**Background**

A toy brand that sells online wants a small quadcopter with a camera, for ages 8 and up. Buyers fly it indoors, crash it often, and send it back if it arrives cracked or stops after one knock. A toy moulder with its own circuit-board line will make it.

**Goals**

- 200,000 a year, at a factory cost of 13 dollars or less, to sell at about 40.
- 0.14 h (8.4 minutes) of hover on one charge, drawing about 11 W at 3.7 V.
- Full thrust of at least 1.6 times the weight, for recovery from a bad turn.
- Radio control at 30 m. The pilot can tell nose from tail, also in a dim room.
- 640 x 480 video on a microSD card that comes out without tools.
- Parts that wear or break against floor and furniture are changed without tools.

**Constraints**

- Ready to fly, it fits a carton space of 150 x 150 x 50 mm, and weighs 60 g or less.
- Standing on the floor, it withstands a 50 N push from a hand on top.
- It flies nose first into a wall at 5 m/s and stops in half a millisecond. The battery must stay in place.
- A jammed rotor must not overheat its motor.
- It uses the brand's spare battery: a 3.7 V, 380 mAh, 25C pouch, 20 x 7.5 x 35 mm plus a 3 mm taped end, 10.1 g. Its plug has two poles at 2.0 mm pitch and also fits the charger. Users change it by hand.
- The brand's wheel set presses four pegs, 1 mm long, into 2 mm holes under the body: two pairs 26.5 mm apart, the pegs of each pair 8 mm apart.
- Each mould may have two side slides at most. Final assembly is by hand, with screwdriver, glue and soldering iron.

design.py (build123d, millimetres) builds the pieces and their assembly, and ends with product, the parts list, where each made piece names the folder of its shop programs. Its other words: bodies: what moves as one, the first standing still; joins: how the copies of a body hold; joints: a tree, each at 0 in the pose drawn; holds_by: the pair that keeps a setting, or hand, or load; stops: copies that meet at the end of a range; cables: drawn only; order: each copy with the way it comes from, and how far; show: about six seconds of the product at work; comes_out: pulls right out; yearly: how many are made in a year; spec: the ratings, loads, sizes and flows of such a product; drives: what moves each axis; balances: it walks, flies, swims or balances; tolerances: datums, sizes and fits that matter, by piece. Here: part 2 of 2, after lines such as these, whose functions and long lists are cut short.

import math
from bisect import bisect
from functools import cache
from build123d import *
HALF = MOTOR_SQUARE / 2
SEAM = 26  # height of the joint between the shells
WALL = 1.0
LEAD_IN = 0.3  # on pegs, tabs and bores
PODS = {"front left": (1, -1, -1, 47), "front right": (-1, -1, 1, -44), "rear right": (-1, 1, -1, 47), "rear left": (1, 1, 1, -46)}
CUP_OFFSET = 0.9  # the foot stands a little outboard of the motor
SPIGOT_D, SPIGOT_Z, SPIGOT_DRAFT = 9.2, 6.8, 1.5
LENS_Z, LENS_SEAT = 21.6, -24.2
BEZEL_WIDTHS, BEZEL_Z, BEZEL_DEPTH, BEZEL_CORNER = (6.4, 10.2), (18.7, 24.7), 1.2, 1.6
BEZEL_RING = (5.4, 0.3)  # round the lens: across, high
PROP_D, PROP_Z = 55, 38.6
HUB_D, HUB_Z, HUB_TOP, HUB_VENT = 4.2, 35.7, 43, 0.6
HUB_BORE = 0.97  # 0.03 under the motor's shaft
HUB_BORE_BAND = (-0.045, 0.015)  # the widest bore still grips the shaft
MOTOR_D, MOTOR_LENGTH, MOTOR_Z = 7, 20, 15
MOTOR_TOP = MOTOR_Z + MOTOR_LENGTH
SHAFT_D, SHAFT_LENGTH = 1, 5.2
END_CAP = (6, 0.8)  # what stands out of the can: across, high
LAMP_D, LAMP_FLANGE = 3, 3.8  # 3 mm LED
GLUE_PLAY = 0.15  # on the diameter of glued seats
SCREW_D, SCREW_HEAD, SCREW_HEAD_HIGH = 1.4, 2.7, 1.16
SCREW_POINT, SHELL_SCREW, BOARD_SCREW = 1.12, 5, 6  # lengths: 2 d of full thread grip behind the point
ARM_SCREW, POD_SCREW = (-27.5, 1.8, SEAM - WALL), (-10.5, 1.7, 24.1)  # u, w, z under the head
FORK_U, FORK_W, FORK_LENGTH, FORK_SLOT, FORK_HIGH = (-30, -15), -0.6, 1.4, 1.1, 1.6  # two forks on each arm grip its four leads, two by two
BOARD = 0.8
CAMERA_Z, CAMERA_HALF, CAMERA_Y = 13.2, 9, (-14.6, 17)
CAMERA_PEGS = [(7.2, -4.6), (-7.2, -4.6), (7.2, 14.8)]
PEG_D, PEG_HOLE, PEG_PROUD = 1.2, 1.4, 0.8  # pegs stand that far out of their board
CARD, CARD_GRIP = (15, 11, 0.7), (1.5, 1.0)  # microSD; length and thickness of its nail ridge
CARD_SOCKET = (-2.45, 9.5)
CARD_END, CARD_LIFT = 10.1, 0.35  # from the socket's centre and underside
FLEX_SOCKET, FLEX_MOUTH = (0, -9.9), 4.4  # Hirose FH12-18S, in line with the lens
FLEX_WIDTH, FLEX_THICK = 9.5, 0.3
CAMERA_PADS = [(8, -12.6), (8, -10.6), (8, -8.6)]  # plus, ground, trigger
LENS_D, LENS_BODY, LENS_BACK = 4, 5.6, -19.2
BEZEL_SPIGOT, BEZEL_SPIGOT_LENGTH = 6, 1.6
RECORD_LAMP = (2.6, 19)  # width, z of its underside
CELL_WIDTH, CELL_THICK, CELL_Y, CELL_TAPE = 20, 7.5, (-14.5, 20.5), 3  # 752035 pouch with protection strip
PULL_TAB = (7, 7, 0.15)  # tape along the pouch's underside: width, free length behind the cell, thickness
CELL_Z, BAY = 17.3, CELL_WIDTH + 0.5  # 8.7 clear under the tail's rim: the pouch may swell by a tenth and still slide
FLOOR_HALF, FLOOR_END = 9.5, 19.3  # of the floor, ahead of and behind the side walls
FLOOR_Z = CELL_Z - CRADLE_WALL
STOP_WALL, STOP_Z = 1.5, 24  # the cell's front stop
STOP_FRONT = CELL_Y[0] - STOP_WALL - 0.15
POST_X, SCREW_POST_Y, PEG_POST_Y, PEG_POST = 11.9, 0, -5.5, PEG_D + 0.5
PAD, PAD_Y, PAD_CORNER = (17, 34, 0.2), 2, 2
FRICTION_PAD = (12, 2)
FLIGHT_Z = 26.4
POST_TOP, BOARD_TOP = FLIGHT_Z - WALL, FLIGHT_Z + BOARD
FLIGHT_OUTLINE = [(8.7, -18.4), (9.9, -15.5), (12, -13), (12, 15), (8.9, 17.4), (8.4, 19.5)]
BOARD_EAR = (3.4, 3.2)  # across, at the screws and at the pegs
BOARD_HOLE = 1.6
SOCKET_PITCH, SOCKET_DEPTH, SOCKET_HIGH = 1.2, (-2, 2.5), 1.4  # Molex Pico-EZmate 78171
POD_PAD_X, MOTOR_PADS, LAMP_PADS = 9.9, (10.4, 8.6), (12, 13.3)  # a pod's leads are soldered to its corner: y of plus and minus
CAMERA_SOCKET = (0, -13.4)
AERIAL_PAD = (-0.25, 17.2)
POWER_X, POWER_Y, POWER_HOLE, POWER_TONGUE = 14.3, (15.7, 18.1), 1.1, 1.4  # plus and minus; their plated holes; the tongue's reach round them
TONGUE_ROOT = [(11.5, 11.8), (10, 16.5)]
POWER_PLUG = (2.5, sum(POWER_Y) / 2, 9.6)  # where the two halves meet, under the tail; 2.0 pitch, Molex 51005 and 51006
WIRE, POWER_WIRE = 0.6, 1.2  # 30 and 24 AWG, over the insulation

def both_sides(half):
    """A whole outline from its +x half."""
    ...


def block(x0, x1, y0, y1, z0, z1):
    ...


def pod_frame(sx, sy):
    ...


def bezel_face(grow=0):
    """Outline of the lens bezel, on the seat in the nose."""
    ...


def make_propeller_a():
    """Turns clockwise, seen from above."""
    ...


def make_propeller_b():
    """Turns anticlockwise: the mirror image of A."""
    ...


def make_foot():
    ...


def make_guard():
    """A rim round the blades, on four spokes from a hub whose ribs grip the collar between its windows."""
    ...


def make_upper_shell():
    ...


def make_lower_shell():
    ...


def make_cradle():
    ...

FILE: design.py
# ---- Camera

def bezel_body():
    with BuildPart() as part:
        add(Solid.make_loft([bezel_face().outer_wire(), bezel_face(-0.35).outer_wire().translate((0, -BEZEL_DEPTH, 0))], ruled=True))
        with BuildSketch(Plane((0, LENS_SEAT, LENS_Z), z_dir=(0, 1, 0))):
            Circle((BEZEL_SPIGOT - GLUE_PLAY) / 2)  # glued into the nose
        extrude(amount=BEZEL_SPIGOT_LENGTH)
        chamfer(part.faces().sort_by(Axis.Y)[-1].edges(), 0.25)
        with BuildSketch(Plane((0, LENS_SEAT - BEZEL_DEPTH, LENS_Z), z_dir=(0, -1, 0))):
            Circle(BEZEL_RING[0] / 2)
        extrude(amount=BEZEL_RING[1], taper=20)
    return part.part


def lens_outline(play, bottom):
    """The lens barrel with the recording lamp under it, seen from the front."""
    with BuildSketch(Plane.XZ.offset(-LENS_SEAT - BEZEL_SPIGOT_LENGTH)) as sketch:
        with Locations((0, LENS_Z)):
            Circle(LENS_D / 2 + play)
        with Locations((0, bottom)):
            Rectangle(RECORD_LAMP[0] + 2 * play, LENS_Z - bottom, align=(Align.CENTER, Align.MIN))
    return sketch.sketch


def bezel_bore():
    r = (LENS_D + GLUE_PLAY) / 2
    with BuildPart() as part:
        extrude(lens_outline(GLUE_PLAY / 2, BEZEL_Z[0] - 1), BEZEL_SPIGOT_LENGTH + BEZEL_DEPTH + BEZEL_RING[1], (0, -1, 0))
        add(Solid.make_cone(r + LEAD_IN, r - LEAD_IN, 3 * LEAD_IN, Plane((0, LENS_SEAT + BEZEL_SPIGOT_LENGTH, LENS_Z), z_dir=(0, -1, 0))))
    return part.part


def make_lens_bezel():
    with BuildPart() as part:
        add(bezel_body())
        add(bezel_bore(), mode=Mode.SUBTRACT)
    return part.part


def make_lens_module():
    front, half = LENS_SEAT + BEZEL_SPIGOT_LENGTH, LENS_BODY / 2
    length = BEZEL_SPIGOT_LENGTH + BEZEL_DEPTH + 0.3
    with BuildPart() as part:
        add(block(-half, half, front, LENS_BACK, RECORD_LAMP[1] - 0.1, LENS_Z + half))
        with BuildSketch(Plane.XZ.offset(-front)):
            with Locations((0, LENS_Z)):
                Circle(LENS_D / 2)
        extrude(amount=length)
        chamfer(part.faces().sort_by(Axis.Y)[0].edges(), LEAD_IN)
        add(Solid.make_cone(1.5, 0.8, 0.5, Plane((0, front - length, LENS_Z), z_dir=(0, 1, 0))), mode=Mode.SUBTRACT)
    return part.part


def make_record_lamp():
    with BuildPart() as part:
        add(Solid.extrude(lens_outline(0, RECORD_LAMP[1]).face(), (0, -BEZEL_SPIGOT_LENGTH - BEZEL_DEPTH - 0.7, 0)))
        add(Solid.make_cylinder(LENS_D / 2, 8, Plane((0, LENS_BACK, LENS_Z), z_dir=(0, -1, 0))), mode=Mode.SUBTRACT)
    return part.part


def make_camera_board():
    with BuildPart() as part:
        with BuildSketch():
            with Locations((0, sum(CAMERA_Y) / 2)):
                RectangleRounded(2 * CAMERA_HALF, CAMERA_Y[1] - CAMERA_Y[0], 1)
            with Locations(*CAMERA_PEGS):
                Circle(PEG_HOLE / 2, mode=Mode.SUBTRACT)
        extrude(amount=BOARD)
    return part.part


def make_card_socket():
    """Hirose DM3D-SF, its mouth toward -x."""
    with BuildPart() as part:
        Box(11.45, 11.95, 1.55, align=(Align.CENTER, Align.CENTER, Align.MIN))
        add(block(-CARD_END, CARD[0] - CARD_END, -CARD[1] / 2 - 0.03, CARD[1] / 2 + 0.03, CARD_LIFT, CARD_LIFT + CARD[2] - 0.02), mode=Mode.SUBTRACT)  # the contact springs
    return part.part


def make_card():
    length, width, thick = CARD
    with BuildPart() as part:
        with BuildSketch():
            Polygon((0, -width / 2), (length, -width / 2), (length, width / 2 - 1.3), (9.8, width / 2 - 1.3), (8.6, width / 2), (0, width / 2), align=None)
            fillet(vertices().group_by(Axis.X)[0], 0.8)
        extrude(amount=thick)
        add(block(0, CARD_GRIP[0], 0.8 - width / 2, width / 2 - 0.8, thick, CARD_GRIP[1]))
    return part.part


# ---- Flight board, its pads and plugs

def make_flight_board():
    with BuildPart() as part:
        with BuildSketch():
            (y0, y1), r = POWER_Y, POWER_TONGUE
            tongue = [TONGUE_ROOT[0], (POWER_X + r, y0 - 0.6 * r), (POWER_X + r, y1 + r), (POWER_X - 0.6 * r, y1 + r), TONGUE_ROOT[1]]
            Polygon(*both_sides(FLIGHT_OUTLINE), align=None)
            Polygon(*tongue, align=None)
            fillet(vertices(), 0.7)
            for y, ear, hole in zip((SCREW_POST_Y, PEG_POST_Y), BOARD_EAR, (BOARD_HOLE, PEG_HOLE)):
                with Locations((POST_X, y), (-POST_X, y)):
                    Circle(ear / 2)
                    Circle(hole / 2, mode=Mode.SUBTRACT)
        extrude(amount=BOARD)
    return part.part


def make_pad():
    with BuildPart() as part:
        with BuildSketch():
            RectangleRounded(PAD[0], PAD[1], PAD_CORNER)
        extrude(amount=PAD[2])
    return part.part


def make_friction_pad():
    with BuildPart() as part:
        with BuildSketch():
            Circle(FRICTION_PAD[0] / 2)
        extrude(amount=FRICTION_PAD[1])
    return part.part


def make_socket(poles):
    """A low socket that takes its plug from above; the wires leave toward +x."""
    half = poles * SOCKET_PITCH / 2 + 0.4
    with BuildPart() as part:
        add(block(*SOCKET_DEPTH, -half - 0.5, half + 0.5, 0, SOCKET_HIGH))
        add(block(SOCKET_DEPTH[0] + 0.5, SOCKET_DEPTH[1] - 0.6, -half, half, 0.3, SOCKET_HIGH), mode=Mode.SUBTRACT)
        add(block(0, SOCKET_DEPTH[1], 0.5 - half, half - 0.5, 0.3, SOCKET_HIGH), mode=Mode.SUBTRACT)  # the key
    return part.part


def make_plug(poles):
    half = poles * SOCKET_PITCH / 2 + 0.41  # its detents
    with BuildPart() as part:
        add(block(SOCKET_DEPTH[0] + 0.49, SOCKET_DEPTH[1] - 0.59, -half, half, 0.3, SOCKET_HIGH + 0.15))
        add(block(0, SOCKET_DEPTH[1], 0.5 - half, half - 0.5, 0.3, SOCKET_HIGH + 0.15))
    return part.part


def make_power_socket():
    """The aircraft's half of the power plug; its mouth is at x = 0, toward +x."""
    with BuildPart() as part:
        add(block(-4.6, 0, -3.9, 3.9, -1.95, 1.95))
        add(block(-8, -4.6, -2.7, 2.7, -1.8, 1.8))
        add(block(-4, 0, -2.6, 2.6, -1.3, 1.3), mode=Mode.SUBTRACT)
        add(block(-2.6, 0, -1, 1, 0, 2), mode=Mode.SUBTRACT)  # the key's slot
    return part.part


def make_power_plug():
    with BuildPart() as part:
        add(block(-4, 0, -2.61, 2.61, -1.31, 1.31))
        add(block(0, 3, -2.9, 2.9, -1.8, 1.8))
        add(block(-2.4, 0, -0.9, 0.9, 0, 1.8))  # the key
    return part.part


# ---- Bought units

def make_motor_can():
    """Steel can, bearing tube with its two bronze sleeves, hollow magnet, end cap with the brushes."""
    r, cap, bore, top = MOTOR_D / 2, END_CAP[0] / 2, SHAFT_D / 2 + 0.02, MOTOR_LENGTH
    with BuildPart() as part:
        with BuildSketch(Plane.XZ):
            Polygon((0, 0), (cap, 0), (cap, END_CAP[1]), (r - 0.1, END_CAP[1]), (r, END_CAP[1] + 0.1), (r, top - 0.3), (r - 0.3, top), (bore, top), (bore, top - 1.6), (0.9, top - 1.6),
                    (0.9, 6.6), (bore, 6.6), (bore, 5), (2.5, 5), (2.5, 17.4), (1.3, 17.4), (1.3, top - 0.5), (r - 0.35, top - 0.5), (r - 0.35, 1.7), (1.2, 1.7), (1.2, 0.9), (0, 0.9), align=None)
        revolve(axis=Axis.Z)
        with Locations((0, 1.1, 2.3), (0, -1.1, 2.3)):
            Box(4, 0.3, 1.3)
    return part.part


def make_motor_rotor():
    """Shaft, commutator and the cup-shaped coil."""
    r, end = SHAFT_D / 2, MOTOR_LENGTH + SHAFT_LENGTH
    with BuildPart() as part:
        with BuildSketch(Plane.XZ):
            Polygon((0, 0.92), (r, 0.92), (r, 1.8), (0.93, 1.8), (0.93, 3.6), (3, 3.6), (3, 18.4), (2.65, 18.4), (2.65, 4.6), (r, 4.6), (r, end - 0.15), (r - 0.15, end), (0, end), align=None)
        revolve(axis=Axis.Z)
    return part.part


def make_lamp():
    """3 mm LED, its flange on z = 0 and its dome downward, with cropped legs."""
    with BuildPart() as part:
        Cylinder(LAMP_D / 2, 4.2, align=(Align.CENTER, Align.CENTER, Align.MAX))
        fillet(part.edges().sort_by(Axis.Z)[0], 1.4)
        Cylinder(LAMP_FLANGE / 2, 1, align=(Align.CENTER, Align.CENTER, Align.MIN))
        with Locations((0, 1.27, 1), (0, -1.27, 1)):
            Box(0.5, 0.5, 1.2, align=(Align.CENTER, Align.CENTER, Align.MIN))
    return part.part


def pull_tab():
    width, free, thick = PULL_TAB
    start, end = CELL_Y[0] + 2, CELL_Y[1] + CELL_TAPE + free
    with BuildPart() as part:
        with BuildSketch():
            with Locations((0, (start + end) / 2)):
                SlotOverall(end - start, width, rotation=90)
        extrude(amount=thick)
    return part.part


def make_cell():
    with BuildPart() as part:
        add(block(-CELL_WIDTH / 2, CELL_WIDTH / 2, *CELL_Y, 0, CELL_THICK))
        fillet(part.edges().filter_by(Axis.Y), 1.5)
        chamfer(part.faces().sort_by(Axis.Y)[0].edges(), 0.6)
        add(pull_tab(), mode=Mode.SUBTRACT)
    return part.part


def make_cell_tape():
    """The taped end, over the protection strip, and the tab that pulls the cell out by its pouch."""
    with BuildPart() as part:
        add(block(1.5 - CELL_WIDTH / 2, CELL_WIDTH / 2 - 1.5, CELL_Y[1], CELL_Y[1] + CELL_TAPE, 1.3, CELL_THICK - 1.3))
        fillet(part.edges().filter_by(Axis.Y), 1.2)
        add([pull_tab(), block(-PULL_TAB[0] / 2, PULL_TAB[0] / 2, CELL_Y[1], CELL_Y[1] + PULL_TAB[2], 0, 1.5)])
    return part.part


def make_screw(length):
    r = SCREW_D / 2
    with BuildPart() as part:
        with BuildSketch(Plane.XZ):
            Polygon((0, -length), (0.15, -length), (r, SCREW_POINT - length), (r, 0), (SCREW_HEAD / 2, 0), (SCREW_HEAD / 2, 0.65), (0.95, SCREW_HEAD_HIGH), (0, SCREW_HEAD_HIGH), align=None)
        revolve(axis=Axis.Z)
        with Locations((0, 0, SCREW_HEAD_HIGH)):
            Box(1.5, 0.35, 1.2, mode=Mode.SUBTRACT)
            Box(0.35, 1.5, 1.2, mode=Mode.SUBTRACT)
    return part.part


# ---- Places

SIGNS = [(sx, sy) for sx, sy, _, _ in PODS.values()]


def on_arm(sx, sy, u, w, z):
    """A point of a pod's own frame; w is + toward the tail."""
    return list((pod_frame(sx, sy) * Pos(u, sx * w, z)).position)


def rotor_place(name, z=0):
    sx, sy, _, angle = PODS[name]
    return Location((sx * HALF, sy * HALF, z), (0, 0, angle))


if __name__ == "__main__":
    propeller_a, propeller_b, guard, foot, lamp = make_propeller_a(), make_propeller_b(), make_guard(), make_foot(), make_lamp()
    can, rotor = make_motor_can(), make_motor_rotor()
    shell_screw, board_screw = make_screw(SHELL_SCREW), make_screw(BOARD_SCREW)
    camera_socket = Location((*CAMERA_SOCKET, BOARD_TOP), (0, 0, -90))
    assembly = Compound(children=[
        Location() * make_lower_shell(),  # Lower shell-1
        Location() * make_upper_shell(),  # Upper shell-1
        rotor_place("front left") * propeller_a,  # Orange propeller A-1
        rotor_place("front right") * propeller_b,  # Orange propeller B-1
        rotor_place("rear right") * propeller_a,  # White propeller A-1
        rotor_place("rear left") * propeller_b,  # White propeller B-1
        *[pod_frame(*s) * guard for s in SIGNS[:2]],  # Orange guard
        *[pod_frame(*s) * guard for s in SIGNS[2:]],  # White guard
        *[rotor_place(name, MOTOR_Z) * can for name in ("front left", "rear right")],  # Motor CW
        *[rotor_place(name, MOTOR_Z) * rotor for name in ("front left", "rear right")],  # Rotor CW
        *[rotor_place(name, MOTOR_Z) * can for name in ("front right", "rear left")],  # Motor CCW
        *[rotor_place(name, MOTOR_Z) * rotor for name in ("front right", "rear left")],  # Rotor CCW
        *[pod_frame(*s) * Pos(CUP_OFFSET, 0, 0) * foot for s in SIGNS],  # Foot
        *[pod_frame(*s) * Pos(CUP_OFFSET, 0, SPIGOT_Z + WALL) * lamp for s in SIGNS],  # Pod lamp
        Location() * make_lens_bezel(),  # Lens bezel-1
        Location() * make_lens_module(),  # Lens module-1
        Location() * make_record_lamp(),  # Record lamp-1
        Location((0, 0, CAMERA_Z)) * make_camera_board(),  # Camera board-1
        Location((*CARD_SOCKET, CAMERA_Z + BOARD)) * make_card_socket(),  # Card socket-1
        Location((CARD_SOCKET[0] - CARD_END, CARD_SOCKET[1], CAMERA_Z + BOARD + CARD_LIFT)) * make_card(),  # Memory card-1
        Location() * make_cradle(),  # Cradle-1
        Location((0, 0, CELL_Z)) * make_cell(),  # Cell-1
        Location((0, 0, CELL_Z)) * make_cell_tape(),  # Cell end-1
        Location((0, PAD_Y, FLIGHT_Z - PAD[2])) * make_pad(),  # Insulating pad-1
        Location((0, SCREW_POST_Y, FLIGHT_Z - PAD[2] - FRICTION_PAD[1])) * make_friction_pad(),  # Friction pad-1
        Location((0, 0, FLIGHT_Z)) * make_flight_board(),  # Flight board-1
        camera_socket * make_socket(3),  # Camera socket-1
        camera_socket * make_plug(3),  # Camera plug-1
        Location(POWER_PLUG, (0, 0, 180)) * make_power_socket(),  # Power socket-1
        Location(POWER_PLUG, (0, 0, 180)) * make_power_plug(),  # Power plug-1
        *[Location((s * POST_X, SCREW_POST_Y, BOARD_TOP)) * board_screw for s in (1, -1)],  # Board screw
        *[Location(on_arm(*s, *at), (180, 0, 0)) * shell_screw for at in (POD_SCREW, ARM_SCREW) for s in SIGNS],  # Shell screw
    ])


# ---- Wiring

def lead(finish, d, points, start, end):
    """A wire of the frame through the points, with its directions at both ends."""
    ways = [start, *((Vector(b) - Vector(p)).normalized() + (Vector(p) - Vector(a)).normalized() for a, p, b in zip(points, points[1:], points[2:])), end]
    through = [["frame", [round(v, 2) for v in p], [round(v, 3) for v in Vector(way).normalized()]] for p, way in zip(points, ways)]
    return {"d": d, "finish": finish + " plastic", "through": through}


def pod_leads(sx, sy, sense):
    """From the board's corner through the arm's two forks and down the cup's inboard side: two leads to the motor's end cap, two to the lamp."""
    colours = [*(("red", "blue") if sense < 0 else ("white", "black")), "yellow", "green"]
    out, top = [], BOARD_TOP + WIRE / 2
    for k, colour, y in zip((0.5 * sy, -0.5 * sy, -1.5 * sy, 1.5 * sy), colours, (*MOTOR_PADS, *LAMP_PADS)):
        side, level, w = math.copysign(WIRE / 2, k), abs(k) - 0.5, k * (WIRE + 0.05)  # the motor's pair lies under the lamp's
        z = SEAM + (level + 0.5) * WIRE
        if sy < 0:
            root = [(-35.5, side - 0.3 - 0.7 * level, top - 0.1 + 0.5 * level)]
        else:  # the lamp's pair passes over the board's tongue, the motor's beside it
            root = [(-34, side - 0.2, top + 0.25)] if level else [(-37.5, side - 0.9, top + 0.1), (-33.8, side - 1.35, top - 0.7)]
        way = [*root, *((u + s * FORK_LENGTH / 4, FORK_W + side, z + 0.05) for u in FORK_U for s in (-1, 1)), (POD_SCREW[0], side - 1, z + 0.1),
               (-6.6, 1.1 * w - 0.9, 25.2 + 0.4 * abs(k)), (-4.6, w - 0.3, 21.8), (-3.9, w, 18.6)]
        if not level:
            way += [(-4, w, 16), (-3.2, w, 14.7), (-1.8, w, 14.1), (0.7, w, MOTOR_Z - WIRE / 2)]
            end = Vector(sx, sy, 0.1)
        else:
            way += [(-3.7, w, 15.9), (-2.1, w, 13.8), (0, 1.3 * w, 11.9), (CUP_OFFSET, math.copysign(1.27, k), SPIGOT_Z + WALL + 2.2)]
            end = Vector(0, 0, -1)
        points = [(sx * POD_PAD_X, sy * y, top), *(on_arm(sx, sy, *p) for p in way)]
        out.append(lead(colour, WIRE, points, Vector(points[1]) - Vector(points[0]), end))
    return out


def camera_leads():
    """Over the flight board's front edge, and down the left side of the nose, outside the stop's rib."""
    out = []
    for k, colour, (x, y) in zip((-1, 0, 1), ("red", "black", "yellow"), CAMERA_PADS):
        start, z = (k * SOCKET_PITCH, CAMERA_SOCKET[1] - SOCKET_DEPTH[1], BOARD_TOP + 0.95), CAMERA_Z + BOARD + WIRE / 2
        off = k * (WIRE + 0.05)  # its place in the flat bundle
        way = [(k + 1, 0.2 * k - 18.7, 27.9), (4 + 0.3 * k, off - 20.3, 26.3), (6.9, off - 19.4, 23.9), (7, off - 18.4, 20),
               (7, 0.8 * off - 17.55, 16.4 + 0.6 * off), (7.6, -15.1, 15 + off)]
        out.append(lead(colour, WIRE, [start, *way, *([(x, y - 2.2, z + 0.6 + 0.25 * k)] if k >= 0 else []), (x, y, z)], (0, -1, 0), (0, 1, -0.1)))
    return out


def power_leads():
    """The aircraft's lead hangs beside the hull; the cell's loops out under the tail, beside the pull tab."""
    px, py, pz = POWER_PLUG
    out = []
    for k, colour, y in zip((-1, 1), ("red", "black"), POWER_Y):
        drop = [(POWER_X, y, BOARD_TOP), (POWER_X, y, SEAM - 3), (POWER_X + 0.7, y, 14.6), (POWER_X - 0.6, y, pz + 1.4)]
        out.append(lead(colour, POWER_WIRE, [*drop, (px + 8, py + k, pz)], (0, 0, -1), (-1, 0, 0)))
        x, loop = {-1: (-5.8, [(-6, 29.5, 20.2), (-6.1, 32.8, 15.6), (-6.5, 29.6, 10.4), (-8.2, 22, 9.3), (-5.8, 17.2, 9.5)]),
                   1: (-4.4, [(-4.4, 29, 20.1), (-4.2, 31.5, 15.6), (-4.8, 29, 11.2), (-6.4, 23.2, 10.2), (-4.6, 19.1, 9.7)])}[k]
        out.append(lead(colour, POWER_WIRE, [(x, CELL_Y[1] + CELL_TAPE, CELL_Z + CELL_THICK / 2), *loop, (px - 3, py + k, pz)], (0, 1, 0), (1, 0, 0)))
    return out


def flex():
    """The lens module's ribbon, 17 long to its socket's mouth: it folds once behind the lens."""
    front, back, z = LENS_BACK + FLEX_THICK / 2, STOP_FRONT - 0.5, CAMERA_Z + BOARD + 0.7
    r, mouth = (back - front) / 2, FLEX_SOCKET[1] - FLEX_MOUTH
    way = [(front, LENS_Z + 1), (front, STOP_Z + 0.4), (front + r, STOP_Z + 0.4 + r), (back, STOP_Z + 0.4), (back, FLOOR_Z + 3), (back, FLOOR_Z), (mouth - 0.8, z), (mouth, z)]
    return lead("orange", FLEX_THICK, [(FLEX_SOCKET[0], *p) for p in way], (0, 0, 1), (0, 1, 0))


aerial = lead("white", WIRE, [(*AERIAL_PAD, BOARD_TOP + WIRE / 2), (0.4, 17, 30.4), (2, 13.5, 32.8), (2.4, -9, 32.4)], (0, 0, 1), (0, -1, 0))

# Each axis: its propeller, and the can and rotor of its motor
AXES = {"front left": ("Orange propeller A-1", "Motor CW-1", "Rotor CW-1"), "front right": ("Orange propeller B-1", "Motor CCW-1", "Rotor CCW-1"),
        "rear right": ("White propeller A-1", "Motor CW-2", "Rotor CW-2"), "rear left": ("White propeller B-1", "Motor CCW-2", "Rotor CCW-2")}
MOTOR = "coreless DC motor 7 x 20, 3.7 V 5 W, 50000 rpm, shaft 1.0, "
CELL = "lithium polymer cell 752035, 3.7 V 380 mAh 25C, with protection strip, thermistor and pull tab"
LENS = "camera module 640 x 480 with recording lamp, on an 18-way flex"
FOUR = range(1, 5)
GUARDS = [f"{colour} guard-{k}" for colour in ("Orange", "White") for k in (1, 2)]


def moulded(folder, material, finish):
    return {"folder": folder, "material": material, "finish": finish}


def bought(name, finish, material, grams):
    return {"bought": name, "finish": finish, "material": material, "grams": grams}


def spin(turns):
    return {f"{name} rotor": 360 * turns * PODS[name][2] for name in PODS}


product = {
    "name": "Camera quadcopter",
    "yearly": 200000,
    "pieces": {
        "Lower shell": moulded("lower_shell", "ABS", "white plastic"),
        "Upper shell": moulded("upper_shell", "ABS", "white plastic"),
        "Orange propeller A": moulded("propeller_a", "PP", "#ff5a0a plastic"),
        "Orange propeller B": moulded("propeller_b", "PP", "#ff5a0a plastic"),
        "White propeller A": moulded("propeller_a", "PP", "white plastic"),
        "White propeller B": moulded("propeller_b", "PP", "white plastic"),
        "Orange guard": moulded("guard", "PP", "#ff5a0a plastic"),
        "White guard": moulded("guard", "PP", "white plastic"),
        "Foot": moulded("foot", "TPE", "#e4e0da plastic"),
        "Lens bezel": moulded("lens_bezel", "ABS", "black plastic"),
        "Cradle": moulded("cradle", "ABS", "black plastic"),
        "Insulating pad": {"folder": "insulating_pad", "material": "PET", "finish": "black plastic"},  # both pads are self-adhesive
        "Friction pad": {"folder": "friction_pad", "material": "foam", "finish": "black rubber"},
        "Flight board": {"folder": "flight_board", "material": "FR4", "finish": "#16181a plastic"},  # both boards' colour is their solder mask
        "Camera board": {"folder": "camera_board", "material": "FR4", "finish": "green plastic"},
        "Motor CW": bought(MOTOR + "clockwise", "steel", "steel", 3.4),
        "Rotor CW": bought(MOTOR + "clockwise", "copper", "steel", 0.6),
        "Motor CCW": bought(MOTOR + "anticlockwise", "steel", "steel", 3.4),
        "Rotor CCW": bought(MOTOR + "anticlockwise", "copper", "steel", 0.6),
        "Pod lamp": bought("LED lamp 3 mm, 2 V 10 mA, with leads", "clear", "epoxy", 0.12),
        "Lens module": bought(LENS, "#14161c plastic", "PC", 0.4),
        "Record lamp": bought(LENS, "red plastic", "PC", 0.01),
        "Card socket": bought("microSD socket Hirose DM3D-SF", "stainless steel", "stainless steel 304", 0.3),
        "Memory card": bought("microSD card 2 GB", "black plastic", "epoxy", 0.25),
        "Cell": bought(CELL, "aluminium", "aluminium laminate", 9.6),
        "Cell end": bought(CELL, "#d9a21b plastic", "polyimide", 0.5),
        "Camera socket": bought("socket Molex Pico-EZmate 78171-0003, 3 poles, 2 A", "black plastic", "LCP", 0.04),
        "Camera plug": bought("plug Molex Pico-EZmate 78172-0003, 3 poles, 2 A", "white plastic", "PBT", 0.03),
        "Power socket": bought("battery socket 51006, 2 poles, 2.0 pitch, on its lead", "white plastic", "PA66", 0.25),
        "Power plug": bought("battery plug 51005, 2 poles, 2.0 pitch, on the cell's lead", "white plastic", "PA66", 0.15),
        "Board screw": {"bought": f"TAPPING {SCREW_D}x{BOARD_SCREW}"},
        "Shell screw": {"bought": f"TAPPING {SCREW_D}x{SHELL_SCREW}"},
    },
    "bodies": {"frame": ["Lower shell-1"], **{f"{name} propeller": [propeller, rotor] for name, (propeller, _, rotor) in AXES.items()},
               "cell": ["Cell-1", "Cell end-1"]},
    "joins": [
        *([propeller, rotor, "press"] for propeller, _, rotor in AXES.values()),
        *([guard, "Upper shell-1", "press"] for guard in GUARDS),
        *([can, "Lower shell-1", "press"] for _, can, _ in AXES.values()),
        *([f"Foot-{k}", "Lower shell-1", "press"] for k in FOUR),
        *([f"Pod lamp-{k}", "Lower shell-1", "glue"] for k in FOUR),
        ["Lens bezel-1", "Lower shell-1", "glue"],
        ["Lens module-1", "Lens bezel-1", "glue"],
        ["Card socket-1", "Camera board-1", "solder"],
        ["Memory card-1", "Card socket-1", "press"],  # held by the socket's contact springs
        ["Insulating pad-1", "Flight board-1", "glue"],
        ["Friction pad-1", "Insulating pad-1", "glue"],
        ["Cell end-1", "Cell-1", "glue"],  # taped on by the cell's maker
        ["Camera socket-1", "Flight board-1", "solder"],
        ["Camera plug-1", "Camera socket-1", "press"],  # both plugs hold by their own detents and contacts
        ["Power plug-1", "Power socket-1", "press"],
    ],
    "joints": [*({"name": f"{name} rotor", "type": "hinge", "on": "frame", "moves": f"{name} propeller", "at": [sx * HALF, sy * HALF, MOTOR_TOP], "axis": [0, 0, 1]}
                 for name, (sx, sy, _, _) in PODS.items()),
               {"name": "cell", "type": "slide", "on": "frame", "moves": "cell", "at": [0, 0, CELL_Z], "axis": [0, 1, 0], "range": [0, FLOOR_END - CELL_Y[0]],
                "comes_out": True, "holds_by": ["Friction pad-1", "Cell-1"]}],  # it is unplugged first
    "tolerances": {f"{colour} propeller {hand}": {"features": [{"at": [0, 0, PROP_Z], "d": HUB_BORE, "size": list(HUB_BORE_BAND)}]}
                   for colour in ("Orange", "White") for hand in "AB"},
    "stops": [{"joint": "cell", "at": 0, "between": ["Cell-1", "Cradle-1"]}],
    # Direct drive; the motor (0.69 mN m/A, 0.85 ohm) stalls at 3 mN m. With these blades hover takes 0.72 mN m at 20,000 rpm,
    # and full throttle at 3.7 V gives 27,000 rpm at 1.3 mN m: 95 g of thrust in all, 1.7 times the weight.
    "drives": [{"joint": f"{name} rotor", "by": [can, rotor], "rated": 0.0009, "peak": 0.003, "speed": 27000 * 6} for name, (_, can, rotor) in AXES.items()],
    "balances": True,
    # Rails:  VBAT, 3.7 V from the cell through the power plug and the 24 AWG lead: 3.4 A in hover, 8 A in bursts of full throttle.
    #         The cell gives 9.5 A; its strip cuts off at a short, at over- and undervoltage, and when its own thermistor is hot.
    #         +3V0, from the regulator U4 on the flight board, 40 mA: controller U1, inertial sensor U2, radio U3.
    #         +3V3, from the regulator U3 on the camera board, 180 mA: recorder U1 (ESP32-S3), card, lens module.
    # Motors: each 1 A in hover, 2 A at full throttle and 4.35 A blocked, from VBAT through its own transistor (Q1 to Q4, 5 A) with a flyback diode
    #         and a 10 milliohm shunt (R17 to R20). Its two 30 AWG leads are soldered to the board (J1 to J4), as on such toys, so no contact bears that current.
    #         The controller reads each shunt and VBAT at the end of a pulse, and cuts the drives after 0.2 s over 0.75 A for each volt of VBAT,
    #         so it also trips when blocked motors pull the cell down: a blocked coil warms by 14 K.
    #         No brakes or encoders: the inertial sensor closes the loop.
    # Lamps:  the two eye LEDs on the board, and the pod lamps on leads of their own (soldered to J8 to J11), are switched by Q5.
    # Camera: VBAT, ground and trigger through J5; the lens module hangs on its flex. Radio: the wire aerial under the canopy.
    # Stop:   the controller cuts Q1 to Q4 at zero throttle, on a crash or a blocked rotor, on loss of signal and at low voltage; the power plug is the switch.
    "cables": [*(wire for sx, sy, sense, _ in PODS.values() for wire in pod_leads(sx, sy, sense)), *camera_leads(), *power_leads(), flex(), aerial],
    "order": [
        {"put": ["Lower shell-1"]},
        {"put": ["Lens bezel-1"], "from": [0, -1, 0], "travel": 8},
        {"put": ["Lens module-1", "Record lamp-1"], "path": [[0, 5, 0], [0, 0, 14]]},
        {"put": [f"Pod lamp-{k}" for k in FOUR], "from": [0, 0, 1], "travel": 28},  # each is let down on its own leads, and its dome finds the seat
        *({"put": [can, rotor], "from": [0, 0, 1], "travel": 16} for _, can, rotor in AXES.values()),
        {"group": "recorder", "steps": [{"put": ["Camera board-1"]}, {"put": ["Card socket-1"], "from": [0, 0, 1], "travel": 5}]},
        {"put": ["@recorder"], "from": [0, 0, 1], "travel": 18},  # the flex is locked into its socket while the board is held above the seam
        {"put": ["Cradle-1"], "from": [0, 0, 1], "travel": 16},
        {"group": "controller", "steps": [
            {"put": ["Flight board-1"]},
            {"put": ["Camera socket-1"], "from": [0, 0, 1], "travel": 5},
            {"put": ["Insulating pad-1"], "from": [0, 0, -1], "travel": 5},
            {"put": ["Friction pad-1"], "from": [0, 0, -1], "travel": 5}]},
        {"put": ["@controller"], "from": [0, 0, 1], "travel": 12},
        {"put": ["Board screw-1", "Board screw-2"], "from": [0, 0, 1], "travel": 10},
        {"put": ["Power socket-1"], "from": [0, 0, -1], "travel": 8},  # its lead's tinned ends go up through arm and board, and are soldered from above
        {"put": ["Camera plug-1"], "from": [0, 0, 1], "travel": 6},  # then the pods' leads are pressed into their forks and soldered
        {"put": ["Upper shell-1"], "from": [0, 0, 1], "travel": 20},
        {"put": [f"Shell screw-{k}" for k in range(1, 9)], "from": [0, 0, -1], "travel": 20},
        {"put": [f"Foot-{k}" for k in FOUR], "from": [0, 0, -1], "travel": 12},
        {"put": GUARDS, "from": [0, 0, 1], "travel": 12},
        {"put": [propeller for propeller, _, _ in AXES.values()], "from": [0, 0, 1], "travel": 8},
        {"put": ["Memory card-1"], "from": [-1, 0, 0], "travel": 18},
        {"put": ["Cell-1", "Cell end-1"], "from": [0, 1, 0], "travel": 50},
        {"put": ["Power plug-1"], "from": [-1, 0, 0], "travel": 6},  # it comes on the cell's lead
    ],
    "show": [{"light": True, "seconds": 0.5}, {"move": spin(1), "seconds": 1.5}, {"move": spin(5), "seconds": 1.5, "steady": True}, {"move": spin(15), "seconds": 2.5, "steady": True}],
    "spec": {"grams": 55, "size": [None, None, HUB_TOP], "volts": 3.7, "watts": 12.7, "run_hours": 0.14,  # the hours are the goal; this cell gives 0.11
             "loads": [{"on": "Upper shell-1", "newtons": 50, "way": [0, 0, -1], "at": [0, 5, 35.2]},  # a hand on the canopy
                       {"on": "Cradle-1", "newtons": 125, "way": [0, -1, 0], "at": [0, CELL_Y[0] - 0.1, CELL_Z + CELL_THICK / 2]}]},  # the cell, for half a millisecond of a crash nose first at 5 m/s
}
